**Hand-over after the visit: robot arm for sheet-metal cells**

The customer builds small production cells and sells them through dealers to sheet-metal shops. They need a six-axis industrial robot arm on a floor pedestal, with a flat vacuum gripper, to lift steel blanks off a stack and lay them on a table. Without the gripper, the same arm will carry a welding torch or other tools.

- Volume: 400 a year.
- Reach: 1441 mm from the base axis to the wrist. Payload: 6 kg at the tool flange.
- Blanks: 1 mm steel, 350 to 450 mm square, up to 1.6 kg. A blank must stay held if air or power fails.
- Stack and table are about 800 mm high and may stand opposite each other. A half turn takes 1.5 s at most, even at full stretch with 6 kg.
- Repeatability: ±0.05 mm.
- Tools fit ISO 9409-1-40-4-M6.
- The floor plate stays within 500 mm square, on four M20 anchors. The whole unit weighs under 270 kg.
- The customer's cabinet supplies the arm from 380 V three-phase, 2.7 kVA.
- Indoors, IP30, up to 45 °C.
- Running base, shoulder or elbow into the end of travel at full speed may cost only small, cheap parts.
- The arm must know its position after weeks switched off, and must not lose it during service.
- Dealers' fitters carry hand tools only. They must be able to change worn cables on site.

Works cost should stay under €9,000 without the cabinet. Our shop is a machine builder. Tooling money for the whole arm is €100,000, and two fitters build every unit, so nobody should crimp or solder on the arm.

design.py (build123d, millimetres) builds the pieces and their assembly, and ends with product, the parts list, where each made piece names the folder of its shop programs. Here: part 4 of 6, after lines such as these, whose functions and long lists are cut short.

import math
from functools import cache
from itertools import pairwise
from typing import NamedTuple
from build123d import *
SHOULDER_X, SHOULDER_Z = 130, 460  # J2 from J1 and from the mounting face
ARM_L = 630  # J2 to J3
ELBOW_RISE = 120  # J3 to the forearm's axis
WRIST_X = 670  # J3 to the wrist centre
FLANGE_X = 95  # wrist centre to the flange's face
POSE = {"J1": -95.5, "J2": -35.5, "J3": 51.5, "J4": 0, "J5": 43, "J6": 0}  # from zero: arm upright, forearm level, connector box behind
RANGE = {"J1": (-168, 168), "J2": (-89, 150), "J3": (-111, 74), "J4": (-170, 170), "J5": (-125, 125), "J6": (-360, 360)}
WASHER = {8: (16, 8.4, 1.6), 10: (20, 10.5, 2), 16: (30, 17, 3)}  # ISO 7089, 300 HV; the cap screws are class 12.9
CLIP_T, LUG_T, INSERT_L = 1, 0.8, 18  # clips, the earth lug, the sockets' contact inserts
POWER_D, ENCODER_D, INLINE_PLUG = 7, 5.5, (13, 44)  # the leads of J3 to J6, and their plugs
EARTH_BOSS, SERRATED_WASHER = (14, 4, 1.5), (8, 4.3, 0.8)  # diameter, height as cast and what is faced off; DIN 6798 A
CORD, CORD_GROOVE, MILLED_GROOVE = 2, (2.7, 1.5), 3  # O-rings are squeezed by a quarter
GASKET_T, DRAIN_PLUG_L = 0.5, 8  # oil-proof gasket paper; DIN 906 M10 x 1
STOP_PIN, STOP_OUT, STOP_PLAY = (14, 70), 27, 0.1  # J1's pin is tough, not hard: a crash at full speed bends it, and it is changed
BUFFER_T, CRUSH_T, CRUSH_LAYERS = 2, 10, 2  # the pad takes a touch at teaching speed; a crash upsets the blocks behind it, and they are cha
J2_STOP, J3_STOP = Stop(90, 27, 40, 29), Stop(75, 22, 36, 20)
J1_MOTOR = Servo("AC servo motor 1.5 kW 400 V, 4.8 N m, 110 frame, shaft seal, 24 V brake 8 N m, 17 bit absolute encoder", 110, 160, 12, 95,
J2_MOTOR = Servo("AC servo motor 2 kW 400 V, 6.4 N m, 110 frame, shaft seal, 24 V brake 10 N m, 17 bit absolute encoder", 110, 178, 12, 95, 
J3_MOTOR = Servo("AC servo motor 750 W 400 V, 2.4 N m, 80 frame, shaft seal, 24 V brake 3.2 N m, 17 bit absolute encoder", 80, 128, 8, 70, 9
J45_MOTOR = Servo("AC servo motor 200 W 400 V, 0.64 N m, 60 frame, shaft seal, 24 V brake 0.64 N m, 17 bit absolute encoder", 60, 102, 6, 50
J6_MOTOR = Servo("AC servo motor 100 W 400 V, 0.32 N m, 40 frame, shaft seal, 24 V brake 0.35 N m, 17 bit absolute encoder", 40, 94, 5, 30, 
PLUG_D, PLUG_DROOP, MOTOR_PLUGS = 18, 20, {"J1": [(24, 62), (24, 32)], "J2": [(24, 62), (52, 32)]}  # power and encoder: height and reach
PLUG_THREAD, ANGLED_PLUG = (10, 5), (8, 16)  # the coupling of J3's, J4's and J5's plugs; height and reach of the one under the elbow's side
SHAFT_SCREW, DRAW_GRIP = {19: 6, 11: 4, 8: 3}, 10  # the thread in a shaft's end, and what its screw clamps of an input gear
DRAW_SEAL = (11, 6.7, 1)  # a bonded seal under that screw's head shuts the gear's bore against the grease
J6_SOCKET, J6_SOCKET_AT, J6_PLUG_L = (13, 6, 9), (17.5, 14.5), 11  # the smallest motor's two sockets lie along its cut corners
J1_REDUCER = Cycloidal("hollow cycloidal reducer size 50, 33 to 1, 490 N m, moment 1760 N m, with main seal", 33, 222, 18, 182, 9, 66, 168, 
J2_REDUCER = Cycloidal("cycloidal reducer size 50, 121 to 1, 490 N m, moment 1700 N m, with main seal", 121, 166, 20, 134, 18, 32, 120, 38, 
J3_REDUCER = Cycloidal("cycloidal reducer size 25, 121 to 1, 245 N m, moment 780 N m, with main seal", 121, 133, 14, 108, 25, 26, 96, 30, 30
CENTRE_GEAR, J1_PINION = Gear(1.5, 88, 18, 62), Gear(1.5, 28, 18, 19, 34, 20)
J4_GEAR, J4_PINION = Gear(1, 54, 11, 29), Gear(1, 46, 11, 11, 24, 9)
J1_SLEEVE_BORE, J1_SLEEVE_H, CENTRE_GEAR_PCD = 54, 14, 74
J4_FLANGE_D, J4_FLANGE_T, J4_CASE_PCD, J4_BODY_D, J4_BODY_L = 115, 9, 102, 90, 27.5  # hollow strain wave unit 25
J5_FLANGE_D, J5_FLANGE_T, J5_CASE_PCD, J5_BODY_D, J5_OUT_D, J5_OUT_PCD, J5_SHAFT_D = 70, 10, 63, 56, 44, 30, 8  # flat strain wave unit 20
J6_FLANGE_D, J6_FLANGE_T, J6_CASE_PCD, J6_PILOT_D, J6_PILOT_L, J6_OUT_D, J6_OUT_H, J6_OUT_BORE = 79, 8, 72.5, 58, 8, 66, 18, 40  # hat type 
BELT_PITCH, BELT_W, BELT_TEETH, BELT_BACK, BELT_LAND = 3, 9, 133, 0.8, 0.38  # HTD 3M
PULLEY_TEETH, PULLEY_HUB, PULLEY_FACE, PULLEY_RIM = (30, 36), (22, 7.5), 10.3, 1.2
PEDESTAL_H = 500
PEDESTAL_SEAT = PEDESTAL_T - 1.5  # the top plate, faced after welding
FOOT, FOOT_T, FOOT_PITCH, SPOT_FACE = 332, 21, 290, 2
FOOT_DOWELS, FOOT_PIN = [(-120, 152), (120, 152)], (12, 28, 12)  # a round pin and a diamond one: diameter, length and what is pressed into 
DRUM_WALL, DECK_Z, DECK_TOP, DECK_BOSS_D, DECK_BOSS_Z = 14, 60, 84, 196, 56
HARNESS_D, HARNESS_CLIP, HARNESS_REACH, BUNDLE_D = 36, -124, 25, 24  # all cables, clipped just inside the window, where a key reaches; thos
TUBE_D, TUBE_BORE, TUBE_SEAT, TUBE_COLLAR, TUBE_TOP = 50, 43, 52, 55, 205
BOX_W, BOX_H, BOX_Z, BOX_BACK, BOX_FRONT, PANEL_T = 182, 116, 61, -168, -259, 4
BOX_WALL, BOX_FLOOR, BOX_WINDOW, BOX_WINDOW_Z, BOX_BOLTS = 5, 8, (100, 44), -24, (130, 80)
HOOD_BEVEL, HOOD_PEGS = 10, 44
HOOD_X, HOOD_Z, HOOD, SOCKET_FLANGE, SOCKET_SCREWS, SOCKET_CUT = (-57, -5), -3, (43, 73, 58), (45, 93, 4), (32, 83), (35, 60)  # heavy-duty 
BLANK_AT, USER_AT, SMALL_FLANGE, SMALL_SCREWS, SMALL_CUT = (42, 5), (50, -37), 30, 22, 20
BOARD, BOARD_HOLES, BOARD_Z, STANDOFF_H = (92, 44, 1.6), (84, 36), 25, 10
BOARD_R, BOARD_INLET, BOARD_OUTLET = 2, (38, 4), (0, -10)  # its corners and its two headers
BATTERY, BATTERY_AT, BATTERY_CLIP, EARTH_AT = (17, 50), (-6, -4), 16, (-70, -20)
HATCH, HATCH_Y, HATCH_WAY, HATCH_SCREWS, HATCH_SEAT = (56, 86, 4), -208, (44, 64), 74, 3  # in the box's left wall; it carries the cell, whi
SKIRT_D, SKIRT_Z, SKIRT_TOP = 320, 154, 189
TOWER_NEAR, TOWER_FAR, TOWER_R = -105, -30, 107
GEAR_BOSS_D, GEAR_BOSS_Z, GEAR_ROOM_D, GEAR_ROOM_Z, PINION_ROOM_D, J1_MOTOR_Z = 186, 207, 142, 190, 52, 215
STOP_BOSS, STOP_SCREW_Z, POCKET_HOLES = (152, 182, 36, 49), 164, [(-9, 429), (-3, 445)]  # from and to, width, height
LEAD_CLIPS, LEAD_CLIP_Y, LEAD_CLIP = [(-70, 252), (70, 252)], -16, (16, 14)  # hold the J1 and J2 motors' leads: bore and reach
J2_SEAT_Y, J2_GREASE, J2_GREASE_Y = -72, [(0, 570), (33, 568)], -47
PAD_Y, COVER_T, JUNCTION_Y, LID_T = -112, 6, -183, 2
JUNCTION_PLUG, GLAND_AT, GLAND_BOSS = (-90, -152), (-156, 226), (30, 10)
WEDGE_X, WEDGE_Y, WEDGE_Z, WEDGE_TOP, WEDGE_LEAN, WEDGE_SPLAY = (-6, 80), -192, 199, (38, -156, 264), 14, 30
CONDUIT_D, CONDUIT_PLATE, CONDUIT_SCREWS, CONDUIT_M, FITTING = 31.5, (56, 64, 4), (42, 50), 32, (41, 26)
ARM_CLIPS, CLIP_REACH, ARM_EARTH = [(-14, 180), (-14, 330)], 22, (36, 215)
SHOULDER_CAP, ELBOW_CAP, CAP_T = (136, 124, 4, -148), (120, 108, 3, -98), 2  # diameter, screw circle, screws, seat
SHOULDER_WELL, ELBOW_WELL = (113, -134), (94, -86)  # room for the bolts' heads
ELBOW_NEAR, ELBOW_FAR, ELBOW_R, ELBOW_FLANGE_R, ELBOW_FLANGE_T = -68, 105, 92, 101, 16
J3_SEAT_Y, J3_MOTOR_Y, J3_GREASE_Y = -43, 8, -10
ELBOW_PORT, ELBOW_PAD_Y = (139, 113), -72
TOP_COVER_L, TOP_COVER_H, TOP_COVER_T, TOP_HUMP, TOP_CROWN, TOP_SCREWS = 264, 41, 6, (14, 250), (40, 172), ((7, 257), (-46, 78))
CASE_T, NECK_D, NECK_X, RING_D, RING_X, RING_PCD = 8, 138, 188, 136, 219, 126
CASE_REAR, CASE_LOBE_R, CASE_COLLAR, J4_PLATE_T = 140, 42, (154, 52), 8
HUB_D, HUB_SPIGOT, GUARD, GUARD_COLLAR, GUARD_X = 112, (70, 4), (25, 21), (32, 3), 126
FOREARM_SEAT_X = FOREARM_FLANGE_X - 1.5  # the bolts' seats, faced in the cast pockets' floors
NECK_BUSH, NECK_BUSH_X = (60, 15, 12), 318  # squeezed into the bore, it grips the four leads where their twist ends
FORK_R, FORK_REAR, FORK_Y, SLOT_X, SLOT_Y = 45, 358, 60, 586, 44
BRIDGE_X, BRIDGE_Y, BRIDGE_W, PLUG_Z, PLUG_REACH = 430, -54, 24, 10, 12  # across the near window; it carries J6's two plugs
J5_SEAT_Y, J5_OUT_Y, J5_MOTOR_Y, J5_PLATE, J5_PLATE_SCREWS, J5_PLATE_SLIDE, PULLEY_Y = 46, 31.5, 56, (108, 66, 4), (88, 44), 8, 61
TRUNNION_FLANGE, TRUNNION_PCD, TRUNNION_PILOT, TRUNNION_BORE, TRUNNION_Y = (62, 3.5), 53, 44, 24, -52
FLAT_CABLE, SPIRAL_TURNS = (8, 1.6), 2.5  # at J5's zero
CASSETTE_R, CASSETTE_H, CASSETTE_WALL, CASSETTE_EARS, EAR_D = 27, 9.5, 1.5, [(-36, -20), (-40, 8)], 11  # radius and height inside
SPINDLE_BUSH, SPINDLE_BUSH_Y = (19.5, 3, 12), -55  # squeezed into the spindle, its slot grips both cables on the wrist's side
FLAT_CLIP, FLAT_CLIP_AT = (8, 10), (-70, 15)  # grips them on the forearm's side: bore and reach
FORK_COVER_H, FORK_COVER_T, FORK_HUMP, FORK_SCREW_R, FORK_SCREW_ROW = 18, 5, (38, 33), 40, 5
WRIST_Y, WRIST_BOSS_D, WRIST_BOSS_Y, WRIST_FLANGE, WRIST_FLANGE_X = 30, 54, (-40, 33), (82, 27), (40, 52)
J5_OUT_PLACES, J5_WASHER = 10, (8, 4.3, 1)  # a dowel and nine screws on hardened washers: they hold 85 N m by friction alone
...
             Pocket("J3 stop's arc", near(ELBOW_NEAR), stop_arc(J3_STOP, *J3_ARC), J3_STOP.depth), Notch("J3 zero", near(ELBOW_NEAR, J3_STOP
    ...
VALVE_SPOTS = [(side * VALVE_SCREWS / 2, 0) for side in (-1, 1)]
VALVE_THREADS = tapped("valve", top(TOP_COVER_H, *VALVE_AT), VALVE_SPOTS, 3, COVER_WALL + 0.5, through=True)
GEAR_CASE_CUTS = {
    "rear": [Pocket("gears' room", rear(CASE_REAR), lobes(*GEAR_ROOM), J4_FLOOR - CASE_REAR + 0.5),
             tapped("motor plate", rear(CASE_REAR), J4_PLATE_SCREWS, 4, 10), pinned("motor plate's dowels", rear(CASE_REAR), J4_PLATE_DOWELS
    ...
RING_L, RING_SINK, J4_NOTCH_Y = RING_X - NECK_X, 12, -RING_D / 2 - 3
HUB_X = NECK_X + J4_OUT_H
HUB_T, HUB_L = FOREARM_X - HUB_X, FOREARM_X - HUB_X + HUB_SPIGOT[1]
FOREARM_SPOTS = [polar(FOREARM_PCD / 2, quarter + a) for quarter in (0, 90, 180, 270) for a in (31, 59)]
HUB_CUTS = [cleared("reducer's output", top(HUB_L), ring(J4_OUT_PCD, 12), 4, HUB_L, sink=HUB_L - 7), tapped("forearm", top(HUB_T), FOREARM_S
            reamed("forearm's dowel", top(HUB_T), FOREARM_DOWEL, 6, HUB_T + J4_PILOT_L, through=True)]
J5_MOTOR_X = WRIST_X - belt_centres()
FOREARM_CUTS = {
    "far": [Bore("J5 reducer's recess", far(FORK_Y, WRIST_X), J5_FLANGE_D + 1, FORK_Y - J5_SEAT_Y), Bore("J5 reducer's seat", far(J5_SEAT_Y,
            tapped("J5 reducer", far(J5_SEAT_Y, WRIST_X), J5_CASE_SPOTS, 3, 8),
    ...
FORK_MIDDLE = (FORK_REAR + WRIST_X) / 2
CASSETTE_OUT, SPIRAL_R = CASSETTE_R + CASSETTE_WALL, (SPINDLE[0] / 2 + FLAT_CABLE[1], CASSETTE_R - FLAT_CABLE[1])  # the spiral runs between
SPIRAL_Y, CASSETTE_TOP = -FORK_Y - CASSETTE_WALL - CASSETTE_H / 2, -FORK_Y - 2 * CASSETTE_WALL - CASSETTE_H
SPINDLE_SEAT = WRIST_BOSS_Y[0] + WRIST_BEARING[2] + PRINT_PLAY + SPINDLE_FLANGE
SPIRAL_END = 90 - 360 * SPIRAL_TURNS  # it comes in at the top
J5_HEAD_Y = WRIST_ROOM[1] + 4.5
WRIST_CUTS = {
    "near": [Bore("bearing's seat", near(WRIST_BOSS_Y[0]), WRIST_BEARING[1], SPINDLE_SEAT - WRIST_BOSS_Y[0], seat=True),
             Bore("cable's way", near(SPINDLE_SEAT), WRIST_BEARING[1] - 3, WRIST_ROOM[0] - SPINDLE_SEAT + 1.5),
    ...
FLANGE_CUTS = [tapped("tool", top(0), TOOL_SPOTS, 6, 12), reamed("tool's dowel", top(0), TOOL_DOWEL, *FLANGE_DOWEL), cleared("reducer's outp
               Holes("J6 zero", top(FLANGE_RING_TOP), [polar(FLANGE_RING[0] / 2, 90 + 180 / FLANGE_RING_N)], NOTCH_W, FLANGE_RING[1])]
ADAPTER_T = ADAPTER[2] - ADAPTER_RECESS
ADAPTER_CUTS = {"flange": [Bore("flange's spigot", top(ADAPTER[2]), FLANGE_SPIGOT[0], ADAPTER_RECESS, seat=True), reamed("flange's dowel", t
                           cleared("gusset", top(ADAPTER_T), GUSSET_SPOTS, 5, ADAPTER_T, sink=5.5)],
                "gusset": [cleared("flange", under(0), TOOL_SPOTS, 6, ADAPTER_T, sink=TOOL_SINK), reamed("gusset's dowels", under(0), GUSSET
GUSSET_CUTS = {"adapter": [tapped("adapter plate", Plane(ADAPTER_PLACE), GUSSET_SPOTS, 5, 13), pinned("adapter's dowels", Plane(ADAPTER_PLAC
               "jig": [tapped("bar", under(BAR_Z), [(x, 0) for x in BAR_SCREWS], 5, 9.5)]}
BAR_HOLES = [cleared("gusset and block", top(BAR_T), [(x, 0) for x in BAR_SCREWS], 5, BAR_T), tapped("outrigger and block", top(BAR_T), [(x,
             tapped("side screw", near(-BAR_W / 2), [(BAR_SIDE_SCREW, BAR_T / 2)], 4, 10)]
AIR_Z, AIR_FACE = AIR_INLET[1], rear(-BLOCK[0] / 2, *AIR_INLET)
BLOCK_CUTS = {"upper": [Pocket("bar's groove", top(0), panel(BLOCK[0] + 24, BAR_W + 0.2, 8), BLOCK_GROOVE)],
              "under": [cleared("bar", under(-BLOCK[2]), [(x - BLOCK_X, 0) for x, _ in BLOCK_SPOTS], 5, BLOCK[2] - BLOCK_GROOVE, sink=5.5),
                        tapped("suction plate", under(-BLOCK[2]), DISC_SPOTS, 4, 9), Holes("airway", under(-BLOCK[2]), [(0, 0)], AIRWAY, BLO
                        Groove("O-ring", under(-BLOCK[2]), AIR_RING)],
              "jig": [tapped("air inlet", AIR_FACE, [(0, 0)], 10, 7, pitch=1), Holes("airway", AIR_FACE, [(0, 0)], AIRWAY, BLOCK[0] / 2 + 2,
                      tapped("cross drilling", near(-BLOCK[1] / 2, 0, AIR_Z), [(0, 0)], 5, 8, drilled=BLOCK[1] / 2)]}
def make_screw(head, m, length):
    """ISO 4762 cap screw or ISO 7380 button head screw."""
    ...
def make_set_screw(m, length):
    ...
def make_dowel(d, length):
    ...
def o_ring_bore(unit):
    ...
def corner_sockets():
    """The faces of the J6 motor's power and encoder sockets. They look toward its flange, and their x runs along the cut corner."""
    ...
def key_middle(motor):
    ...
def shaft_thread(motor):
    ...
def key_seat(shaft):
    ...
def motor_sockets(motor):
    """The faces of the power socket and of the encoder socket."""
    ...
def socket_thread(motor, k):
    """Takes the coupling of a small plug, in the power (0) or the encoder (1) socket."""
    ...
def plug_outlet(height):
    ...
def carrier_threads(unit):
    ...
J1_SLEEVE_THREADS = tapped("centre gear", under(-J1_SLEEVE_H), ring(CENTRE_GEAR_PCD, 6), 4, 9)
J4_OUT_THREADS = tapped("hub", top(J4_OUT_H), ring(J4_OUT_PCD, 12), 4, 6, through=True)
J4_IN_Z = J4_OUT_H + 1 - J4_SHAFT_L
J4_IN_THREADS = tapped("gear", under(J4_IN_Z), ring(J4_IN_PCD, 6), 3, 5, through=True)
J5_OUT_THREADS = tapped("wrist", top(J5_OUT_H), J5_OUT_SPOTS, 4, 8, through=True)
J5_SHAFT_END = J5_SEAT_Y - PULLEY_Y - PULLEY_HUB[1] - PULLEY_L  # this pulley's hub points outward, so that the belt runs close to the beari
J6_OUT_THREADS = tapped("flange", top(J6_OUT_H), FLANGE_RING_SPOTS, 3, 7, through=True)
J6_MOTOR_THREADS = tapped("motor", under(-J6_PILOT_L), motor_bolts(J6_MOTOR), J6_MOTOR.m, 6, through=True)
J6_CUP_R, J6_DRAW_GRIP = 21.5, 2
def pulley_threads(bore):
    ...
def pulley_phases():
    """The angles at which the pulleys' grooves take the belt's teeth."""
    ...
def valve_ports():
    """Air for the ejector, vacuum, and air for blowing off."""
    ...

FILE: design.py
def make_valve():
    with BuildPart() as valve:
        add(prism(Plane.XY, oblong(-VALVE[0] / 2, VALVE[0] / 2, -VALVE[1] / 2, VALVE[1] / 2, 2), VALVE[2]))
        for port in valve_ports():
            add(rod(port, 12, 8))
            machine(Bore("port", port.offset(8), HOSE_D, 12))
        machine(cleared("screws", top(VALVE[2]), VALVE_SPOTS, 3, VALVE[2]))
    return valve.part


# ---------------------------------------------------------------- connectors: the panel's face on z = 0
SOCKET_H = 22


def make_heavy_socket():
    w, h, t = SOCKET_FLANGE
    with BuildPart() as housing:
        add(prism(Plane.XY, oblong(-w / 2, w / 2, -h / 2, h / 2, 4), t))
        add(prism(Plane.XY, oblong(-HOOD[0] / 2 - 1, HOOD[0] / 2 + 1, -HOOD[1] / 2 - 1, HOOD[1] / 2 + 1, 4), SOCKET_H))
        Box(SOCKET_CUT[0] - 2, SOCKET_CUT[1] - 2, INSERT_L, align=DOWN)  # contact insert
        with Locations(*[front(0, side * HOOD_PEGS / 2, SOCKET_H / 2) for side in (1, -1)]):  # the levers' pivots
            Cylinder(2.5, HOOD[0] + 8)
        machine(cleared("screws", top(t), corners(*SOCKET_SCREWS), 4, t))
    return housing.part


def make_heavy_hood():
    w, h, length = HOOD
    with BuildPart() as hood:
        add(prism(top(SOCKET_H), oblong(-w / 2, w / 2, -h / 2, h / 2, 3), length - SOCKET_H, draft=1))
        side = [(h / 2, SOCKET_H), (h / 2, length - HOOD_BEVEL), (h / 2 - HOOD_BEVEL, length)]
        add(prism(front(-w), side + [(-u, v) for u, v in side[::-1]], 2 * w), mode=Mode.INTERSECT)
        with Locations(*[front(0, end * HOOD_PEGS / 2, SOCKET_H + 8) for end in (1, -1)]):  # the levers hook on these
            Cylinder(2.5, w + 8)
    return hood.part


def make_heavy_gland():
    with BuildPart() as gland:
        with BuildSketch(top(HOOD[2])):
            RegularPolygon(12, 6, major_radius=False)
        extrude(amount=6)
        add(turned([(0, HOOD[2]), (11, HOOD[2]), (11, HOOD[2] + 20, 4), (0, HOOD[2] + 20)]))
    return gland.part


def make_heavy_levers():
    with BuildPart() as levers:
        with Locations((0, HOOD[1] / 2 + 7, SOCKET_H - 6), (0, -HOOD[1] / 2 - 7, SOCKET_H - 6)):
            Box(22, 12, 20)
        fillet(levers.edges().filter_by(Axis.X), 3)
    return levers.part


def make_user_socket():
    with BuildPart() as socket:
        add(prism(Plane.XY, oblong(-SMALL_FLANGE / 2, SMALL_FLANGE / 2, -SMALL_FLANGE / 2, SMALL_FLANGE / 2, 3), LID_T))
        add(turned([(0, -14), (SMALL_CUT / 2 - 0.5, -14), (SMALL_CUT / 2 - 0.5, 0), (11, 0), (11, 14, 2), (5, 14), (5, 11), (0, 11)]))
        machine(cleared("screws", top(LID_T), corners(SMALL_SCREWS, SMALL_SCREWS), 3, LID_T))
    return socket.part


# ================================================================ where everything sits
def put(frame, plane, spin=0):
    return frame * plane.location * Rot(0, 0, spin)


def spread(frame, plane, spots):
    return [frame * plane.location * Pos(u, v) for u, v in spots]


def over(frame, holes, grip=0):
    """A place over each hole, grip above its mouth."""
    return spread(frame, holes.face.offset(grip), holes.spots)


def copies(piece, places):
    return [place * piece for place in places]


def features(cuts, name):
    every = [f for side in cuts.values() for f in side] if isinstance(cuts, dict) else cuts
    return [f for f in every if f.name == name]


def feature(cuts, name):
    return features(cuts, name)[0]


BASE = Pos(0, 0, PEDESTAL_H)
TURRET = BASE * Rot(0, 0, 90 + POSE["J1"])
ARM = TURRET * Pos(SHOULDER_X, 0, SHOULDER_Z) * Rot(0, POSE["J2"], 0)
ELBOW = ARM * Pos(0, 0, ARM_L) * Rot(0, POSE["J3"], 0)
NECK = ELBOW * Pos(0, 0, ELBOW_RISE)
FOREARM = NECK * Rot(POSE["J4"], 0, 0)
WRIST = FOREARM * Pos(WRIST_X, 0, 0) * Rot(0, POSE["J5"], 0)
FLANGE = put(WRIST, front(FLANGE_X), 90 + POSE["J6"])
GRIPPER = FLANGE * Rot(180, 0, 0) * Rot(0, BRACKET_ANGLE, 0)
PEDESTAL_PLATE = BASE * Pos(0, 0, -PEDESTAL_SEAT)
BOX_FLOOR_AT, PANEL = put(BASE, near(BOX_IN, 0, BOX_Z)), put(BASE, near(BOX_FRONT, 0, BOX_Z))
PANEL_FACE = top(PANEL_T)
BOARD_AT = BOX_FLOOR_AT * Pos(0, BOARD_Z, STANDOFF_H) * Rot(0, 0, 180)  # with the cell's header toward the hatch
HATCH_AT = put(BASE, front(BOX_SIDE.origin.X + HATCH_SEAT - HATCH[2], HATCH_Y, BOX_Z))
CELL = put(HATCH_AT, far(BATTERY_AT[1], BATTERY_AT[0], HATCH[2] + CLIP_T + BATTERY[0] / 2))
HOODS = spread(PANEL, PANEL_FACE, HOOD_SPOTS)
CONDUIT_ENDS = [put(TURRET, WEDGE_FACE), put(ELBOW, ELBOW_PAD)]
TOP_COVER = put(ELBOW, SEAM)
VALVE_PLACE = TOP_COVER * Pos(*VALVE_AT, TOP_COVER_H)
FORK_COVERS = [put(FOREARM, near(-FORK_Y, FORK_MIDDLE)), put(FOREARM, far(FORK_Y, FORK_MIDDLE))]
BAR, OUTRIGGER, BLOCK_PLACE = (GRIPPER * Pos(x, 0, z) for x, z in ((0, BAR_Z - BAR_T), (0, BAR_Z), (BLOCK_X, BLOCK_Z)))
SUCTION_PLATE = BLOCK_PLACE * Pos(0, 0, -BLOCK[2] - DISC_T)

# Reducers: their cases, and the outputs on the link across the joint
J1_CASE, J1_CARRIER = put(TURRET, under(SKIRT_Z)), put(BASE, under(SKIRT_Z))
J2_CASE, J2_CARRIER = put(TURRET, shoulder(near, J2_SEAT_Y)), put(ARM, near(J2_SEAT_Y))
J3_CASE, J3_CARRIER = put(ELBOW, near(J3_SEAT_Y)), put(ARM, near(J3_SEAT_Y, 0, ARM_L))
J4_CASE, J4_OUTPUT = put(NECK, front(NECK_X)), put(FOREARM, front(NECK_X))
J5_CASE, J5_OUTPUT = put(FOREARM, near(J5_SEAT_Y, WRIST_X)), put(WRIST, near(J5_SEAT_Y))
J6_CASE = put(WRIST, front(WRIST_FLANGE_X[1]))
J6_OUTPUT = J6_CASE * Rot(0, 0, POSE["J6"])
J4_PLATE, J5_PLATE_AT, HUB = put(NECK, front(CASE_REAR - GASKET_T - J4_PLATE_T)), put(FOREARM, far(J5_MOTOR_Y, J5_MOTOR_X)), put(FOREARM, front(HUB_X))

# Motors: their faces, then how far the case and the rotor are turned
MOTORS = {"J1": J1_MOTOR, "J2": J2_MOTOR, "J3": J3_MOTOR, "J4": J45_MOTOR, "J5": J45_MOTOR, "J6": J6_MOTOR}
MOTOR_FACES = {"J1": (put(TURRET, under(J1_MOTOR_Z, 0, J1_OFFSET)), 180, 180 / J1_PINION.teeth), "J2": (put(TURRET, shoulder(near, J2_MOTOR_Y)), -90, 0),
               "J3": (put(ELBOW, near(J3_MOTOR_Y)), 90, 0), "J4": (J4_PLATE * Pos(J4_OFFSET, 0, -GASKET_T), -90, 180 / J4_PINION.teeth),
               "J5": (J5_PLATE_AT, 180, pulley_phases()[0]), "J6": (J6_CASE * Pos(0, 0, -J6_PILOT_L), 180, 0)}
STATOR = {axis: face * Rot(0, 0, case) for axis, (face, case, _) in MOTOR_FACES.items()}
ROTOR = {axis: face * Rot(0, 0, rotor) for axis, (face, _, rotor) in MOTOR_FACES.items()}
KEYS = {axis: ROTOR[axis] * Pos(key_seat(motor.shaft), 0, key_middle(motor)) for axis, motor in MOTORS.items()}
PLUGS = {axis: [put(STATOR[axis], socket) for socket in (corner_sockets() if motor is J6_MOTOR else motor_sockets(motor))] for axis, motor in MOTORS.items()}
PLUGS["J1"] = [place * Rot(0, 0, 180) for place in PLUGS["J1"]]
J1_PINION_AT, J4_PINION_AT = put(ROTOR["J1"], under(J1_MOTOR.shaft_l + 1)), put(ROTOR["J4"], under(J45_MOTOR.shaft_l + 1))
CENTRE_GEAR_AT, J4_GEAR_AT = put(J1_CASE, under(-J1_SLEEVE_H)), J4_CASE * Pos(0, 0, J4_IN_Z + J4_GEAR_RECESS[1] - J4_GEAR.width)
J5_INPUT = J5_CASE * Rot(0, 0, -pulley_phases()[1])
PULLEYS = [put(FOREARM, far(PULLEY_Y, J5_MOTOR_X), pulley_phases()[0]), J5_INPUT * Pos(0, 0, J5_SHAFT_END)]
BELT_AT = put(FOREARM, far(PULLEY_Y + PULLEY_HUB[1] + PULLEY_RIM + (PULLEY_FACE - BELT_W) / 2, J5_MOTOR_X))
TRUNNION, BEARING = put(FOREARM, far(TRUNNION_Y, WRIST_X)), put(WRIST, far(WRIST_BOSS_Y[0]))
CASSETTE_FLOOR, SPINDLE_AT = put(FOREARM, near(-FORK_Y, WRIST_X)), put(WRIST, near(SPINDLE_SEAT))
BASE_CLIP = feature(BASE_CUTS, "harness clip")
EARTH_SEATS = [put(BASE, BOX_EARTH.offset(EARTH_H)), put(ARM, ARM_FLOOR.offset(EARTH_H), 180)]
EARTH_LUGS = [seat * Pos(0, 0, SERRATED_WASHER[2]) for seat in EARTH_SEATS]
J4_FILLER, J4_RELIEF = over(NECK, feature(GEAR_CASE_CUTS, "J4 grease"))
DRAIN_PLUGS, RELIEF_PLUGS = [*over(BASE, feature(BASE_CUTS, "J1 drain")), *over(ARM, SHOULDER_CUTS[2]), J4_FILLER], [*over(ARM, ELBOW_END_CUTS[2]), J4_RELIEF]
J2_ARC_FLOOR, J3_ARC_FLOOR = put(TURRET, shoulder(near, TOWER_NEAR + J2_STOP.depth)), put(ELBOW, near(ELBOW_NEAR + J3_STOP.depth))
J6_PLUGS = [put(FOREARM, front(BRIDGE_X, BRIDGE_Y - CLIP_T - INLINE_PLUG[0] / 2, side * PLUG_Z)) for side in (1, -1)]


def in_ends(floor, ends, height, layers=1):
    """The places of what is stacked in the two ends of an arc; in the second it lies the other way up."""
    middles = [floor * Pos(0, 0, (k + 0.5) * height) for k in range(layers)]
    return [middle * turn * Pos(0, 0, -height / 2) for turn in (Rot(0, 0, -ends[0]), Rot(0, 0, -ends[1]) * Rot(0, 180, 0)) for middle in middles]


def in_groove(frame, groove):
    return put(frame, groove.face.offset(-CORD_GROOVE[1] / 2))


class Fasteners(NamedTuple):
    """Like screws, pins or nuts that go in at one step."""
    standard: str
    d: int
    length: int
    body: str
    places: list

    def painted(self):
        """Its heads are painted with the arm."""
        return self._replace(standard=self.standard + " painted")

    def locked(self):
        return self._replace(standard=self.standard + " locked")


def cap(length, body, frame, holes, grip):
    return Fasteners("ISO4762", holes.d, length, body, over(frame, holes, grip))


def button(length, body, frame, holes, grip):
    return Fasteners("ISO7380", holes.d, length, body, over(frame, holes, grip))


def grub(length, body, frame, holes, sunk=0):
    return Fasteners("ISO4026", holes.d, length, body, over(frame, holes, -sunk)).locked()


def dowel(length, body, frame, holes):
    return Fasteners("ISO2338", round(holes.d), length, body, over(frame, holes, -holes.depth))


def motor_screws(length, body, axis):
    motor = MOTORS[axis]
    return Fasteners("ISO4762", motor.m, length, body, spread(STATOR[axis], under(-motor.flange), motor_bolts(motor)))


FASTENERS = {
    "foot": cap(40, "base", PEDESTAL_PLATE, PEDESTAL_THREADS, FOOT_T - SPOT_FACE + WASHER[16][2]),
    "foot dowel": dowel(FOOT_PIN[1], "base", PEDESTAL_PLATE, PEDESTAL_PINS._replace(spots=FOOT_DOWELS[:1])),
    "box": cap(20, "base", BASE, feature(BASE_CUTS, "connector box"), BOX_FLOOR),
    "board": Fasteners("ISO4762", 3, 6, "base", spread(BOARD_AT, top(BOARD[2]), corners(*BOARD_HOLES))),
    "battery": button(6, "base", HATCH_AT, CLIP_THREAD, 2 * CLIP_T),
    "hatch": button(8, "base", BASE, feature(BOX_CUTS, "hatch"), HATCH[2]),
    "earth": Fasteners("ISO7380", 4, 8, "base", [EARTH_LUGS[0] * Pos(0, 0, LUG_T)]),
    "harness clip": button(8, "base", BASE, BASE_CLIP, 2 * CLIP_T),
    "panel": cap(12, "base", BASE, feature(BOX_CUTS, "panel"), PANEL_T),
    "sockets": Fasteners("ISO4762", 4, 8, "base", spread(PANEL, PANEL_FACE.offset(SOCKET_FLANGE[2]), SOCKET_SPOTS)),
    "small flanges": Fasteners("ISO4762", 3, 6, "base", spread(PANEL, PANEL_FACE.offset(LID_T), BLANK_SPOTS + USER_SPOTS)),
    "J1 dowel": dowel(20, "base", BASE, feature(BASE_CUTS, "J1 dowel")),
    "J1 carrier": cap(40, "base", J1_CARRIER, carrier_threads(J1_REDUCER), J1_CARRIER_Z - DECK_BOSS_Z),
    "J1 case": cap(35, "turret", TURRET, feature(TURRET_CUTS, "J1 case"), J1_REDUCER.flange_t),
    "stop pin": grub(10, "turret", TURRET, feature(TURRET_CUTS, "stop pin's screw"), sunk=(STOP_BOSS[2] - STOP_PIN[0] + STOP_PLAY) / 2 - 10),
    "lead clips": button(8, "turret", TURRET, feature(TURRET_CUTS, "lead clips"), 2 * CLIP_T),
    "J1 motor": motor_screws(25, "turret", "J1"),
    "J1 pinion": grub(5, "J1 rotor", J1_PINION_AT, J1_SET_SCREW),
    "centre gear": cap(20, "J1 input", J1_CASE, J1_SLEEVE_THREADS, CENTRE_GEAR.width - CENTRE_GEAR_HOLES.sink).locked(),
    "turret cover": button(16, "turret", TURRET, feature(TURRET_CUTS, "turret cover"), COVER_T).painted(),

    "junction lid": button(10, "turret", TURRET, feature(TURRET_COVER_CUTS, "lid"), LID_T).painted(),
    "lower conduit plate": cap(10, "turret", TURRET, feature(TURRET_COVER_CUTS, "conduit plate"), CONDUIT_PLATE[2]).painted(),
    "J2 case": cap(30, "turret", TURRET, feature(TURRET_CUTS, "reducer's case"), J2_REDUCER.flange_t),
    "J2 motor": motor_screws(25, "turret", "J2"),
    "J2 input gear": cap(20, "J2 rotor", ROTOR["J2"], shaft_thread(J2_MOTOR), DRAW_GRIP + DRAW_SEAL[2]).locked(),
    "J2 dowel": dowel(18, "lower arm", ARM, SHOULDER_CUTS[0][1]),
    "J2 carrier": cap(40, "lower arm", J2_CARRIER, carrier_threads(J2_REDUCER), J2_OUT_Y - SHOULDER_WELL[1] + WASHER[J2_REDUCER.carrier_m][2]),
    "arm's earth": Fasteners("ISO7380", 4, 8, "lower arm", [EARTH_LUGS[1] * Pos(0, 0, LUG_T)]),
    "shoulder cap": button(8, "lower arm", ARM, feature(SHOULDER_CUTS[1], "cap"), CAP_T),
    "conduit clips": button(8, "lower arm", ARM, feature(ARM_CUTS, "conduit clips"), 2 * CLIP_T),
    "cable cover": button(10, "lower arm", ARM, feature(ARM_CUTS, "cable cover"), LID_T).painted(),
    "J3 dowel": dowel(18, "lower arm", ARM, ELBOW_END_CUTS[0][1]),
    "J3 carrier": cap(25, "lower arm", J3_CARRIER, carrier_threads(J3_REDUCER), J3_OUT_Y - ELBOW_WELL[1] + WASHER[J3_REDUCER.carrier_m][2]),
    "elbow cap": button(8, "lower arm", ARM, feature(ELBOW_END_CUTS[1], "cap"), CAP_T),
    "J3 case": cap(25, "elbow", ELBOW, feature(ELBOW_CUTS, "reducer's case"), J3_REDUCER.flange_t),
    "J3 motor": motor_screws(16, "elbow", "J3"),
    "J3 input gear": cap(20, "J3 rotor", ROTOR["J3"], shaft_thread(J3_MOTOR), DRAW_GRIP + DRAW_SEAL[2]).locked(),
    "elbow plugs": button(8, "elbow", ELBOW, feature(ELBOW_CUTS, "plugs"), 0).painted(),
    "upper conduit plate": cap(10, "elbow", ELBOW, feature(ELBOW_CUTS, "conduit plate"), CONDUIT_PLATE[2]).painted(),
    "top cover": cap(12, "elbow", ELBOW, feature(ELBOW_CUTS, "top cover"), TOP_COVER_T).painted(),
    "side cover": cap(12, "elbow", ELBOW, feature(ELBOW_CUTS, "side cover"), TOP_COVER_T).painted(),
    "valve": cap(30, "elbow", TOP_COVER, VALVE_THREADS, VALVE[2]),
    "gear case dowels": dowel(16, "elbow", ELBOW, feature(ELBOW_CUTS, "gear case's dowels")),
    "gear case": cap(16, "elbow", ELBOW, feature(ELBOW_CUTS, "gear case"), CASE_T).painted(),
    "ear": button(8, "elbow", NECK, feature(GEAR_CASE_CUTS, "ear"), 0).painted(),
    "J4 case": cap(16, "elbow", NECK, feature(GEAR_CASE_CUTS, "reducer"), J4_FLANGE_T),
    "neck ring": cap(25, "elbow", NECK, feature(GEAR_CASE_CUTS, "neck ring"), RING_L - RING_SINK),
    "J4 plate dowels": dowel(14, "elbow", NECK, feature(GEAR_CASE_CUTS, "motor plate's dowels")),
    "J4 plate": cap(16, "elbow", NECK, feature(GEAR_CASE_CUTS, "motor plate"), J4_PLATE_T + GASKET_T),
    "J4 motor": motor_screws(12, "elbow", "J4").locked(),  # the lock seals their threads
    "J4 pinion": grub(5, "J4 rotor", J4_PINION_AT, J4_SET_SCREW),
    "J4 gear": cap(12, "J4 input", J4_CASE, J4_IN_THREADS, J4_GEAR_HOLES.depth).locked(),
    "hub": cap(12, "forearm", J4_OUTPUT, J4_OUT_THREADS, HUB_L - HUB_CUTS[0].sink),
    "forearm dowel": dowel(18, "forearm", FOREARM, feature(FOREARM_CUTS, "hub's dowel")),
    "forearm": Fasteners("ISO4762", 6, 35, "forearm", spread(FOREARM, front(FOREARM_SEAT_X), FOREARM_SPOTS)).painted(),
    "near cover": cap(12, "forearm", FOREARM, feature(FOREARM_CUTS, "near cover"), FORK_COVER_T).painted(),
    "far cover": cap(12, "forearm", FOREARM, feature(FOREARM_CUTS, "far cover"), FORK_COVER_T).painted(),
    "plugs' clips": button(8, "forearm", FOREARM, feature(FOREARM_CUTS, "plugs' clips"), 2 * CLIP_T),
    "J5 motor": motor_screws(10, "forearm", "J5"),
    "J5 plate": cap(12, "forearm", FOREARM, feature(FOREARM_CUTS, "motor plate"), J5_PLATE[2]),
    "J5 motor pulley": grub(4, "J5 rotor", PULLEYS[0], pulley_threads(J45_MOTOR.shaft)),
    "J5 reducer pulley": grub(5, "J5 input", PULLEYS[1], pulley_threads(J5_SHAFT_D), sunk=0.9),
    "J5 case": cap(16, "forearm", FOREARM, feature(FOREARM_CUTS, "J5 reducer"), J5_FLANGE_T),
    "trunnion": cap(10, "forearm", FOREARM, feature(FOREARM_CUTS, "trunnion"), TRUNNION_FLANGE[1]),
    "cassette": button(10, "forearm", FOREARM, feature(FOREARM_CUTS, "cassette"), 3 * CASSETTE_WALL).locked(),
    "flat cables' clip": button(8, "forearm", FOREARM, feature(FOREARM_CUTS, "flat cables' clip"), 2 * CLIP_T),
    "J5 dowel": dowel(16, "wrist", WRIST, feature(WRIST_CUTS, "J5 output's dowel")),
    "J5 output": cap(12, "wrist", J5_OUTPUT, J5_OUT_THREADS, J5_OUT_Y - J5_HEAD_Y + J5_WASHER[2]).locked(),
    "J6 case": cap(14, "wrist", WRIST, feature(WRIST_CUTS, "J6 reducer"), J6_FLANGE_T),
    "J6 motor": motor_screws(10, "wrist", "J6"),
    "J6 wave generator": cap(8, "J6 rotor", ROTOR["J6"], shaft_thread(J6_MOTOR), J6_DRAW_GRIP).locked(),
    "flange": cap(14, "flange", J6_OUTPUT, J6_OUT_THREADS, FLANGE_RING[1]),
    "tool dowel": dowel(16, "flange", FLANGE, feature(FLANGE_CUTS, "tool's dowel")),
    "adapter": cap(12, "flange", FLANGE, feature(FLANGE_CUTS, "tool"), ADAPTER_T - TOOL_SINK).locked(),
    "gusset dowels": dowel(14, "flange", GRIPPER, feature(GUSSET_CUTS, "adapter's dowels")),
    "gusset": cap(16, "flange", GRIPPER, feature(GUSSET_CUTS, "adapter plate"), ADAPTER_T - feature(ADAPTER_CUTS, "gusset").sink).locked(),
    "bar": cap(20, "flange", GRIPPER, feature(GUSSET_CUTS, "bar"), BAR_T),
    "side screw": cap(8, "flange", BAR, feature(BAR_HOLES, "side screw"), 0),
    "outrigger": Fasteners("ISO4762", 5, 20, "flange", spread(OUTRIGGER, top(BAR_T), [(x, 0) for x in OUTRIGGER_SCREWS])),
    "finger": Fasteners("ISO4762", 5, 25, "flange", spread(OUTRIGGER, top(BAR_T), [(x, 0) for x in FINGER_SCREWS])),
    "block": Fasteners("ISO4762", 5, 20, "flange", over(BLOCK_PLACE, feature(BLOCK_CUTS, "bar"), -feature(BLOCK_CUTS, "bar").sink)),
    "cross drilling": grub(5, "flange", BLOCK_PLACE, feature(BLOCK_CUTS, "cross drilling")),
    "suction plate": button(10, "flange", BLOCK_PLACE, feature(BLOCK_CUTS, "suction plate"), DISC_T).locked()}
STANDARDS = {"ISO4762": "Cap screw M", "ISO7380": "Button screw M", "ISO2338": "Dowel pin ", "ISO4762 painted": "Painted cap screw M", "ISO7380 painted": "Painted button screw M",
             "ISO4762 locked": "Thread lock cap screw M", "ISO7380 locked": "Thread lock button screw M", "ISO4026 locked": "Thread lock set screw M"}


def fasteners(standard, d, length):
    """Every copy of one size."""
    piece = make_dowel(d, length) if standard == "ISO2338" else make_set_screw(d, length) if "ISO4026" in standard else make_screw(standard.split()[0], d, length)
    return [place * piece for group in FASTENERS.values() if group[:3] == (standard, d, length) for place in group.places]


def fastener_name(group):
    return f"{STANDARDS[group.standard]}{group.d}x{group.length}"


def fastener_copies(label):
    group = FASTENERS[label]
    before = sum(len(FASTENERS[other].places) for other in list(FASTENERS)[:list(FASTENERS).index(label)] if FASTENERS[other][:3] == group[:3])
    return [f"{fastener_name(group)}-{before + k + 1}" for k in range(len(group.places))]


# ================================================================ cables
FRAMES = {"base": BASE, "turret": TURRET, "lower arm": ARM, "elbow": ELBOW, "forearm": FOREARM, "wrist": WRIST, "flange": GRIPPER}


def heading(frame, way=(0, 0, 1)):
    return (frame * Pos(way)).position - frame.position


def via(body, *points):
    """Points of a cable's way in a link's frame: (x, y, z), and after it the direction where that is fixed."""
    frame = FRAMES[body]
    return [(body, (frame * Pos(p[:3])).position, heading(frame, p[3:]).normalized() if p[3:] else None) for p in points]


def port(body, place, height=0, way=1):
    """A cable's point on the axis of a socket or fitting; way is 1 outward and -1 inward."""
    return [(body, (place * Pos(0, 0, height)).position, heading(place) * way)]


def smoothed(way):
    """Gives each point that has no direction that of the circle through it and its neighbours."""
    out = []
    for (_, before, _), (body, point, direction), (_, after, _) in zip(way[:1] + way, way, way[1:] + way[-1:]):
        a, b = point - before, after - point
        out.append((body, point, direction or (a * (b.length ** 2 or 1) + b * (a.length ** 2 or 1)).normalized()))
    return out


def bend(body, centre, start, toward, radius, angle=90):
    """A round bend in a link's frame. It begins in the direction start from its centre, and sets out toward the other."""
    a, b = Vector(start), Vector(toward)
    return via(body, *[(*(Vector(centre) + (a * c + b * s) * radius), *(b * c - a * s)) for c, s in (polar(1, k) for k in range(0, angle + 1, 45))])


def strand(way, radius, angle):
    """One cable of a bundle, beside the bundle's middle."""
    way, out = smoothed(way), []
    side = Plane(way[0][1], (1, 0, 0), way[0][2]).from_local_coords((*polar(1, angle), 0)) - way[0][1]
    for (_, _, before), (body, point, direction) in zip(way[:1] + way, way):
        side -= (before + direction) * (side.dot(direction) / (1 + before.dot(direction)))
        out.append((body, point + side * radius, direction))
    return out


def beside(way, by):
    return [(body, point + Vector(by, 0, 0), direction) for body, point, direction in way]


def cable(d, finish, way):
    return {"d": d, "finish": finish, "through": [[body, [round(v, 2) for v in point], [round(v, 3) for v in direction]] for body, point, direction in smoothed(way)]}


def outlet(axis, k):
    """Where a cable meets the power (0) or the encoder (1) plug of J1 or J2."""
    height, reach = MOTOR_PLUGS[axis][k]
    return port("turret", put(PLUGS[axis][k], plug_outlet(height)), reach, -1)


def on_plug(body, axis, k, angle=0):
    """Where a cable meets the straight power (0) or encoder (1) plug of J3, J4 or J5, after a bend from the near side."""
    (_, end, way), = port(body, PLUGS[axis][k], INLINE_PLUG[1] / 2)
    side, radius = heading(FRAMES[body], NEAR), 3.3 * (POWER_D, ENCODER_D)[k]
    return [(body, end + (side * (1 - c) + way * s) * radius, -(side * s + way * c)) for c, s in (polar(1, a) for a in range(angle, -1, -45))]


def on_lug(body, k):
    """Where an earth wire is crimped into its lug."""
    return port(body, put(EARTH_LUGS[k], far(12, 0, 2.1)), 0, -1)


def insert(k, u, v):
    """Where a cable leaves the power (0) or the signal (1) socket inside the box."""
    return port("base", HOODS[k] * Pos(u, v), -INSERT_L, -1)


X, Y, Z, REAR, NEAR, BACK = (1, 0, 0), (0, 1, 0), (0, 0, 1), (-1, 0, 0), (0, -1, 0), (0, 0, -1)
FLOOR = -PEDESTAL_H
FITTING_TOP = CONDUIT_PLATE[2] + FITTING[1]
CLIP_X, CLIP_Y = ARM_CLIPS[0][0] + CLIP_REACH, CLIP_PAD_Y - CONDUIT_D / 2 - CLIP_T
CONDUIT_TIES = [frame * Plane(at, z_dir=way).location * Rot(0, 0, spin) for frame, at, way, spin in ((ARM, (-14, -185, 504), (0, -0.4, 0.9), 180), (ELBOW, (60, -238, 43), (0.44, 0, 0.9), 180))]
# The conduit bows out from the arm at J2 and at J3, by enough for their whole ranges
CONDUIT = (port("turret", CONDUIT_ENDS[0], FITTING_TOP) + via("turret", (88, -230, 368), (110, -222, 452))
           + via("lower arm", (CLIP_X, CLIP_Y - 1, 110, 0, 0.14, 1), *[(CLIP_X, CLIP_Y, z, 0, 0, 1) for _, z in ARM_CLIPS], (-3, -164, 438))
           + port("lower arm", CONDUIT_TIES[0]) + port("elbow", CONDUIT_TIES[1]) + via("elbow", (94, -220, 90), (126, -174, 112)) + port("elbow", CONDUIT_ENDS[1], FITTING_TOP, -1))
THROUGH_J1 = (via("base", (-12, -172, 37, 0.25, 1, 0), (0, HARNESS_CLIP, DECK_Z - CLIP_T - HARNESS_D / 2, *Y), (0, -80, 30)) + bend("base", (0, -42, 66), BACK, Y, 42)
              + via("turret", (0, 0, TUBE_TOP - 5, *Z)))
TO_WEDGE = via("turret", (0, -12, 230), (3, -44, 241), (13, -88, 226), (22, -124, 226))
TO_ELBOW = THROUGH_J1 + TO_WEDGE + CONDUIT + bend("elbow", (ELBOW_PORT[0] - 27, ELBOW_PAD_Y - 3, ELBOW_PORT[1]), X, Y, 27)
# The gripper's hoses lie loose in the arm's channel, and draw their slack from the floor
HOSE_UP = (via("base", (-90, -640, FLOOR + HOSE_D / 2, 0.3, 1, 0), (-30, -430, -430), (25, -333, -262), (79, -299, -125), (105, -261, 3), (107, -236, 114))
           + via("turret", (118, -205, 233), (122, -254, 361), (108, -248, 468)) + via("lower arm", (30, -204, 74), (42, -171, 112), (45, -164, 180, *Z), (45, -164, 330, *Z)))
OVER_J3 = via("lower arm", (38, -160, 443), (19, -156, 503), (12, -152, 560)) + via("elbow", (24, -144, 60), (10, -112, 128))
AIR_OVER_J3 = via("lower arm", (20, -175, 443), (4, -170, 503), (4, -171, 536), (20, -175, 575)) + via("elbow", (50, -170, 9), (85, -130, 66), (90, -84, 124), (76, -76, 175), (60, -54, 197))
COUPLERS = [GRIPPER * Plane((x, HOSE_BOW, z), z_dir=(polar(1, -a)[0], 0, polar(1, -a)[1])).location for x, z, a in HOSE_COUPLERS]
ELBOW_COUPLER = ELBOW * Plane((32, -112, 154), z_dir=(0.55, -0.65, -0.55)).location
# From the last tie to the gripper the hose makes a loop of 700: wound once round the wrist, with J6 and J5 at their ends, it needs 620
HOSE_DOWN = (port("elbow", ELBOW_COUPLER, -12) + port("elbow", ELBOW_COUPLER, 12) + via("elbow", (140, -258, 88), (218, -232, 32))
             + via("forearm", (314, -160, -104), (402, -120, -60), (480, -98, 1), (539, -86, 33), (TIE_MOUNT_AT[0], *HOSE_ON_MOUNT), (TIE_X + 2, -FORK_Y - FORK_COVER_T, FORK_R + HOSE_D / 2, 1, 0, 0),
                   (673, -95, 49), (762, -178, 71))
             + [point for place in COUPLERS for end in (-12, 12) for point in port("flange", place, end)] + via("flange", (222, -240, -10), (227, -195, -25), (231, -66, -40)))
VALVE_PORTS = [put(VALVE_PLACE, plane) for plane in valve_ports()]
INLET = put(BLOCK_PLACE, AIR_FACE)
RUBBER, HOSE, GREEN = "black rubber", "#e8502a plastic", "#2f8f4a plastic"


def to_elbow(d, angle):
    """Four power leads lie in the bundle's middle, and four encoder leads in the gaps round them."""
    return strand(TO_ELBOW, 4.95 if d == POWER_D else 8.7, angle)


def through_j4(out, up):
    """One of the four leads that turn about in the elbow, and go on through J4."""
    return bend("elbow", (78, -24, ELBOW_RISE + up), NEAR, REAR, 24 + out, 180) + via("elbow", (GUARD_X - 4, out, ELBOW_RISE + up, *X)) + via("forearm", (240, out, up, *X), (NECK_BUSH_X + 14, out, up, *X))


def through_clip(side, rise):
    """A lead of the J1 (-1) or the J2 (1) motor, in its clip on the turret."""
    x, z = LEAD_CLIPS[1]
    return via("turret", *[(side * (x + end), LEAD_CLIP_Y + CLIP_T + LEAD_CLIP[0] / 2, z - LEAD_CLIP[1] + rise, side, 0, 0) for end in (-6, 6)])


def through_gland(angle, rise):
    """A lead that comes up through J1 and leaves the turret by the gland."""
    (y, z), x, r = GLAND_AT, WEDGE_X[1], 15 - rise
    return (strand(THROUGH_J1, 13, angle) + via("turret", (8 - 2 * rise, -26, 224), (24 - 2 * rise, -62, 220), (40, -122, 218 + rise), (x - 6, y, z + rise, *X))
            + bend("turret", (x + 38, y - 0.6 * r, z + rise + 0.8 * r), (0, 0.6, -0.8), X, r))


def clock_spring(k):
    """J6's flat power (0) or encoder (1) cable: from its plug, through the clip, round the cassette and down the spindle to the motor."""
    side, (inner, outer), (clip_x, clip_z) = 1 - 2 * k, SPIRAL_R, FLAT_CLIP_AT
    off, sweep = side * FLAT_CABLE[1] / 2, 90 - SPIRAL_END + POSE["J5"]

    def wound(r, angle, centre, y=SPIRAL_Y):
        (u, v), (du, dv) = polar(r, angle), polar(1, angle - 90)
        return centre[0] + u, y, centre[1] + v, du, 0, dv
    spiral = [wound(outer + off + (inner - outer) * a / sweep, 90 - a, (WRIST_X, 0)) for a in steps(0, sweep, round(sweep / 45) + 1)[:-1]]
    window = [wound(inner / 2 + off, SPIRAL_END - a, polar(inner / 2, SPIRAL_END)) for a in (0, 45, 90)]
    return cable(FLAT_CABLE[1], "grey plastic", port("forearm", J6_PLUGS[k], INLINE_PLUG[1] / 2)
                 + via("forearm", (500, -67, side * PLUG_Z + 4), *[(WRIST_X + clip_x + end, -FORK_Y - CLIP_T - FLAT_CLIP[0] / 2, clip_z + FLAT_CLIP[1] + off, *X) for end in (-8, 8)], *spiral)
                 + via("wrist", *window, (-3, SPIRAL_Y + 3, off / 2), *[(0, SPINDLE_BUSH_Y + end, off, *Y) for end in (0, SPINDLE_BUSH[2])], (0, -28, 5 * side), (-3, -20.5, 12.5 * side))
                 + port("wrist", PLUGS["J6"][k], J6_PLUG_L, -1))

def harness():
    power, encoder, (lug_x, lug_z), plug_end = POWER_D, ENCODER_D, ARM_EARTH, -INLINE_PLUG[1] / 2
    return [
        cable(16, RUBBER, port("base", HOODS[0], HOOD[2] + 20) + via("base", (-78, -428, 5), (-111, -472, -127), (-148, -480, -250), (-200, -540, -440), (-250, -680, FLOOR + 8, -0.3, -1, 0))),
        cable(13, RUBBER, port("base", HOODS[1], HOOD[2] + 20) + via("base", (-20, -420, 9), (-56, -460, -107), (-107, -480, -250), (-160, -540, -440), (-210, -680, FLOOR + 6.5, -0.3, -1, 0))),
        cable(CONDUIT_D, RUBBER, CONDUIT),
        cable(9, RUBBER, insert(0, 0, -22) + strand(THROUGH_J1, 13, 180) + via("turret", (-24, -2, 224)) + through_clip(-1, -3.4) + via("turret", (-113, -7, 227), (-157, -8, 226), (-182, -9, 263), (-165, -3, 294)) + outlet("J1", 0)),
        cable(6.5, RUBBER, insert(1, -10, -13) + strand(THROUGH_J1, 14.6, 145) + via("turret", (-24, 5, 231)) + through_clip(-1, 4.6) + via("turret", (-118, 2, 244), (-152, 16, 284), (-136, 22, 334)) + outlet("J1", 1)),
        cable(9, RUBBER, insert(0, 11, -22) + strand(THROUGH_J1, 13, 0) + via("turret", (24, -1, 224)) + through_clip(1, -3.4) + via("turret", (112, -2, 234), (176, 34, 228), (212, 54, 262), (216, 62, 310)) + outlet("J2", 0)),
        cable(6.5, RUBBER, insert(1, 8, -10) + strand(THROUGH_J1, 14.6, 35) + via("turret", (24, 5, 231)) + through_clip(1, 4.6) + via("turret", (108, 3, 243), (170, 66, 234), (196, 112, 270)) + outlet("J2", 1)),
        cable(power, RUBBER, insert(0, 10, -13) + to_elbow(power, 270) + via("elbow", (66, -36, 100), (18, 0, 98)) + on_plug("elbow", "J3", 0, 90)),
        cable(encoder, RUBBER, insert(1, 0, -4) + to_elbow(encoder, 315) + via("elbow", (66, -30, 90), (28, 0, 78), (16, 44, 66), (11, 80, 62)) + port("elbow", put(PLUGS["J3"][1], far(ANGLED_PLUG[1], 0, ANGLED_PLUG[0])), 0, -1)),
        cable(power, RUBBER, insert(0, 10, -4) + to_elbow(power, 0) + via("elbow", (88, -36, 106), (77, -6, 84)) + on_plug("elbow", "J4", 0, 180)),
        cable(encoder, RUBBER, insert(1, 0, -24) + to_elbow(encoder, 45) + via("elbow", (74, -36, 106), (46, 2, 86)) + on_plug("elbow", "J4", 1, 180)),
        cable(power, RUBBER, insert(0, 2, -12) + to_elbow(power, 90) + through_j4(0, -power / 2) + on_plug("forearm", "J5", 0)),
        cable(encoder, RUBBER, insert(1, -8, -22) + to_elbow(encoder, 135) + through_j4(5.2, 0) + via("forearm", (390, -9, 9)) + on_plug("forearm", "J5", 1)),
        cable(power, RUBBER, insert(0, 2, -4) + to_elbow(power, 180) + through_j4(0, power / 2) + port("forearm", J6_PLUGS[0], plug_end)),
        cable(encoder, RUBBER, insert(1, -8, -4) + to_elbow(encoder, 225) + through_j4(-5.2, 0) + port("forearm", J6_PLUGS[1], plug_end)),
        clock_spring(0), clock_spring(1),
        cable(4, RUBBER, port("base", put(PANEL, PANEL_FACE) * Pos(*USER_AT), -14, -1) + through_gland(290, -1.5) + beside(HOSE_UP[7:] + OVER_J3, -2 * HOSE_D) + via("elbow", (-15, -101, 155), (-52, -67, 156))
              + port("elbow", put(VALVE_PLACE, rear(-VALVE[0] / 2, 0, VALVE[2] / 2)), 0, -1)),
        # The backup lead and the earth wire have loops that let the panel come 100 off, and the cell's leads one that lets the hatch hang outside
        cable(4, RUBBER, insert(1, 0, 18) + via("base", (12, -225, 70), (50, -224, 63), (74, -219, 84), (52, -214, 105), (16, -211, 100)) + port("base", BOARD_AT * Pos(*BOARD_OUTLET), BOARD[2], -1)),
        *[cable(1.6, colour, port("base", CELL * Pos(u, 0), BATTERY[1] / 2) + via("base", (-74 + u, -226, 101), (-58, -236 + u, 107), (-42, -232 + u, 108), (-46 + u, -212, 108), (-60 + u, -203, 99), (-50, -203, 86 - u))
                + port("base", BOARD_AT * Pos(*BOARD_INLET) * Pos(0, u), BOARD[2], -1)) for colour, u in (("red plastic", -1), ("black plastic", 1))],
        cable(3, GREEN, insert(0, -10, 8) + via("base", (-58, -229, 75), (-38, -228, 91), (-16, -222, 94), (-14, -210, 75), (-38, -208, 69), (-63, -193, 72)) + on_lug("base", 0)),
        cable(3, RUBBER, insert(0, -10, -12) + through_gland(250, 2.2) + beside(HOSE_UP[7:10], -3 * HOSE_D) + via("lower arm", (lug_x - 6, -160, 116), (lug_x, -153, 170)) + on_lug("lower arm", 1)),
        cable(HOSE_D, HOSE, HOSE_UP + AIR_OVER_J3 + port("elbow", VALVE_PORTS[0], 8, -1)),
        cable(HOSE_D, RUBBER, beside(HOSE_UP + OVER_J3, -HOSE_D - 1) + port("elbow", VALVE_PORTS[2], 8, -1)),
        cable(HOSE_D, HOSE, port("elbow", VALVE_PORTS[1], 8) + HOSE_DOWN + port("flange", INLET, 15, -1))]


# ================================================================ words for the product's list
def one(*names):
    return [f"{name}-1" for name in names]


def several(name, count, first=1):
    return [f"{name}-{first + k}" for k in range(count)]


def made(material, finish):
    return {"material": material, "finish": finish}


def bought(name, finish, grams, material="steel", **more):
    return {"bought": name, "finish": finish, "material": material, "grams": round(grams, 1), **more}


MOTOR_NAMES = {"J1": ("J1 motor", 1), "J2": ("J2 motor", 1), "J3": ("J3 motor", 1), "J4": ("Wrist motor", 1), "J5": ("Wrist motor", 2), "J6": ("J6 motor", 1)}
MOTOR_SHARES = {"case": (0.25, "black paint"), "stator": (0.35, "copper"), "rotor": (0.18, "steel"), "brake": (0.17, "black paint"), "encoder": (0.05, "black plastic")}
OWN_PLUGS = {"J1": 60, "J2": 60, "J6": 2}  # the motors that come with their plugs, and the grams of one
CYCLOIDALS = {"J1": J1_REDUCER, "J2": J2_REDUCER, "J3": J3_REDUCER}
CYCLOIDAL_PARTS = ("case", "main bearings", "carrier", "discs", "input gear", "main seal")
CASE_PARTS = ("case", "main bearings", "main seal")
WAVE_UNITS = {"J4": ("strain wave reducer, hollow unit 25, 50 to 1, 39 N m, bore 29, sealed, with crossed roller bearing, moment 258 N m", (1050, 420, 140), [], [J4_OUT_THREADS], [J4_IN_THREADS]),
              "J5": ("strain wave reducer, flat unit 20, 50 to 1, 17 N m, sealed, with crossed roller bearing and input shaft on two ball bearings", (420, 210, 110), [], [J5_OUT_THREADS], []),
              "J6": ("strain wave reducer, hat unit 17, 50 to 1, 16 N m, with sealed crossed roller bearing", (320, 160, 65), [J6_MOTOR_THREADS], [J6_OUT_THREADS], [])}
WAVE_PARTS = ("housing", "output", "wave generator")
CONNECTOR = "heavy-duty connector size 10B, with hood, levers and gland; insert of 18 poles 500 V 16 A for power, of 42 poles for signals"
CONNECTOR_PARTS = ("Connector socket", "Connector hood", "Connector gland", "Connector levers")
BALL_BEARING = "ball bearing 6806-2RS, 30 x 42 x 7"
BEARING_PARTS = one("Wrist bearing outer ring", "Wrist bearing balls", "Wrist bearing inner ring")
PINNED = {"J1 dowel": "Base", "J2 dowel": "Lower arm", "J3 dowel": "Lower arm", "gear case dowels": "Elbow housing", "J4 plate dowels": "J4 gear case", "forearm dowel": "Forearm", "tool dowel": "Tool flange",
          "gusset dowels": "Gusset", "J5 dowel": "Wrist body", "foot dowel": "Pedestal top"}
KEY_COPIES = {"J1": "Key 6x6x32-1", "J2": "Key 6x6x32-2", "J3": "Key 6x6x32-3", "J4": "Key 4x4x16-1", "J5": "Key 4x4x16-2", "J6": "Key 3x3x12-1", "J5 input": "Key 3x3x12-2"}


def motor(axis, *parts):
    """Copies of a motor's parts; all of them, if none is named."""
    name, k = MOTOR_NAMES[axis]
    plugs = ("power plug", "encoder plug") if axis in OWN_PLUGS else ()
    return [f"{name} {part}-{k}" for part in parts or (*MOTOR_SHARES, *plugs)]


def motor_fixed(axis):
    return [copy for copy in motor(axis) if copy not in motor(axis, "rotor")]


def motor_turning(axis):
    return motor(axis, "rotor") + [KEY_COPIES[axis]]


def reducer(axis, *parts):
    return [f"{axis} reducer {part}-1" for part in parts or (CYCLOIDAL_PARTS if axis in CYCLOIDALS else WAVE_PARTS)]


def fastener_words(group):
    standard, *words = group.standard.split()
    return {"bought": f"{standard} {'' if standard == 'ISO2338' else 'M'}{group.d}x{group.length}"} | ({"finish": ORANGE} if "painted" in words else {})


def drive_pieces():
    pieces = {}
    for axis, servo in MOTORS.items():
        pieces |= {f"{MOTOR_NAMES[axis][0]} {part}": bought(servo.name, finish, share * servo.grams) for part, (share, finish) in MOTOR_SHARES.items()}
        pieces[f"{MOTOR_NAMES[axis][0]} rotor"]["threads"] = threads(shaft_thread(servo))
        for k, part in enumerate(("case", "encoder")):
            pieces[f"{MOTOR_NAMES[axis][0]} {part}"]["threads"] = threads(*socket_thread(servo, k))
        pieces |= {f"{axis} motor {plug} plug": bought(servo.name, "black plastic", OWN_PLUGS[axis]) for plug in ("power", "encoder") if axis in OWN_PLUGS}
    for axis, unit in CYCLOIDALS.items():
        pieces |= {f"{axis} reducer {part}": bought(unit.name, "steel", grams) for part, grams in zip(CYCLOIDAL_PARTS, unit.grams)}
        pieces[f"{axis} reducer main seal"] |= {"finish": RUBBER, "material": "rubber NBR"}
        pieces[f"{axis} reducer carrier"]["threads"] = threads(carrier_threads(unit))
        pieces[f"{axis} O-ring"] = {"bought": f"ORING {o_ring_bore(unit)}x{CORD}"}
    pieces["J1 reducer input gear"]["threads"] = threads(J1_SLEEVE_THREADS)
    for axis, (name, weights, *taps) in WAVE_UNITS.items():
        pieces |= {f"{axis} reducer {part}": bought(name, "steel", grams, threads=threads(*holes)) for part, grams, holes in zip(WAVE_PARTS, weights, taps)}
    pieces["J5 reducer input bearings"] = bought(WAVE_UNITS["J5"][0], "steel", 15)
    for part in ("housing", "output"):
        pieces[f"J6 reducer {part}"]["finish"] = ORANGE
    return pieces


def hinge(name, on, moves, frame, axis=(0, 0, 1)):
    joint = {"name": name, "type": "hinge", "on": on, "moves": moves, "at": tuple(frame.position), "axis": tuple(heading(frame, axis))}
    return joint | ({"range": [end - POSE[name] for end in RANGE[name]]} if name in RANGE else {})


def step(copies, frame=BASE, way=(0, 0, 1), travel=60):
    return {"put": copies, "from": [round(v, 6) for v in heading(frame, way)], "travel": travel}


def from_side(copies, frame, lift, *aside):
    """Comes in from aside, and then down its axis."""
    return {"put": copies, "path": [tuple(heading(frame, move)) for move in (lift, *aside)]}


def drive_in(*labels, further=2):
    """A step for each set of screws or pins, along its own axis."""
    return [step(fastener_copies(label), FASTENERS[label].places[0], travel=FASTENERS[label].length + further) for label in labels]


def bench(name, first, steps, frame=BASE, way=(0, 0, 1), travel=60):
    """Built aside, then put in as one."""
    return [{"group": name, "steps": [{"put": first}, *steps]}, step([f"@{name}"], frame, way, travel)]


def motor_in(axis, steps=(), travel=70):
    """The motor gets its key and what sits on its shaft, and goes in shaft first."""
    return bench(f"{axis} motor", motor(axis), [step([KEY_COPIES[axis]], ROTOR[axis], X, 12), *steps], ROTOR[axis], BACK, travel)


def reducer_in(axis, frame, steps=(), travel=90):
    return bench(f"{axis} reducer", reducer(axis), [step(one(f"{axis} O-ring"), frame, BACK), *steps], frame, travel=travel)


def stop_in(axis, frame):
    """The crush blocks, layer after layer, and their pads."""
    blocks = several(f"{axis} crush block", 2 * CRUSH_LAYERS)
    return [*[step(blocks[k::CRUSH_LAYERS], frame, travel=40) for k in range(CRUSH_LAYERS)], step(several(f"{axis} buffer", 2), frame, travel=40)]


def stop_joins(axis, housing):
    """Each block is glued on what lies under it, and each pad on its blocks."""
    blocks = several(f"{axis} crush block", 2 * CRUSH_LAYERS)
    stacks = [blocks[:CRUSH_LAYERS], blocks[CRUSH_LAYERS:]]
    return [[*pair, "glue"] for stack, pad in zip(stacks, several(f"{axis} buffer", 2)) for pair in pairwise([housing, *stack, pad])]
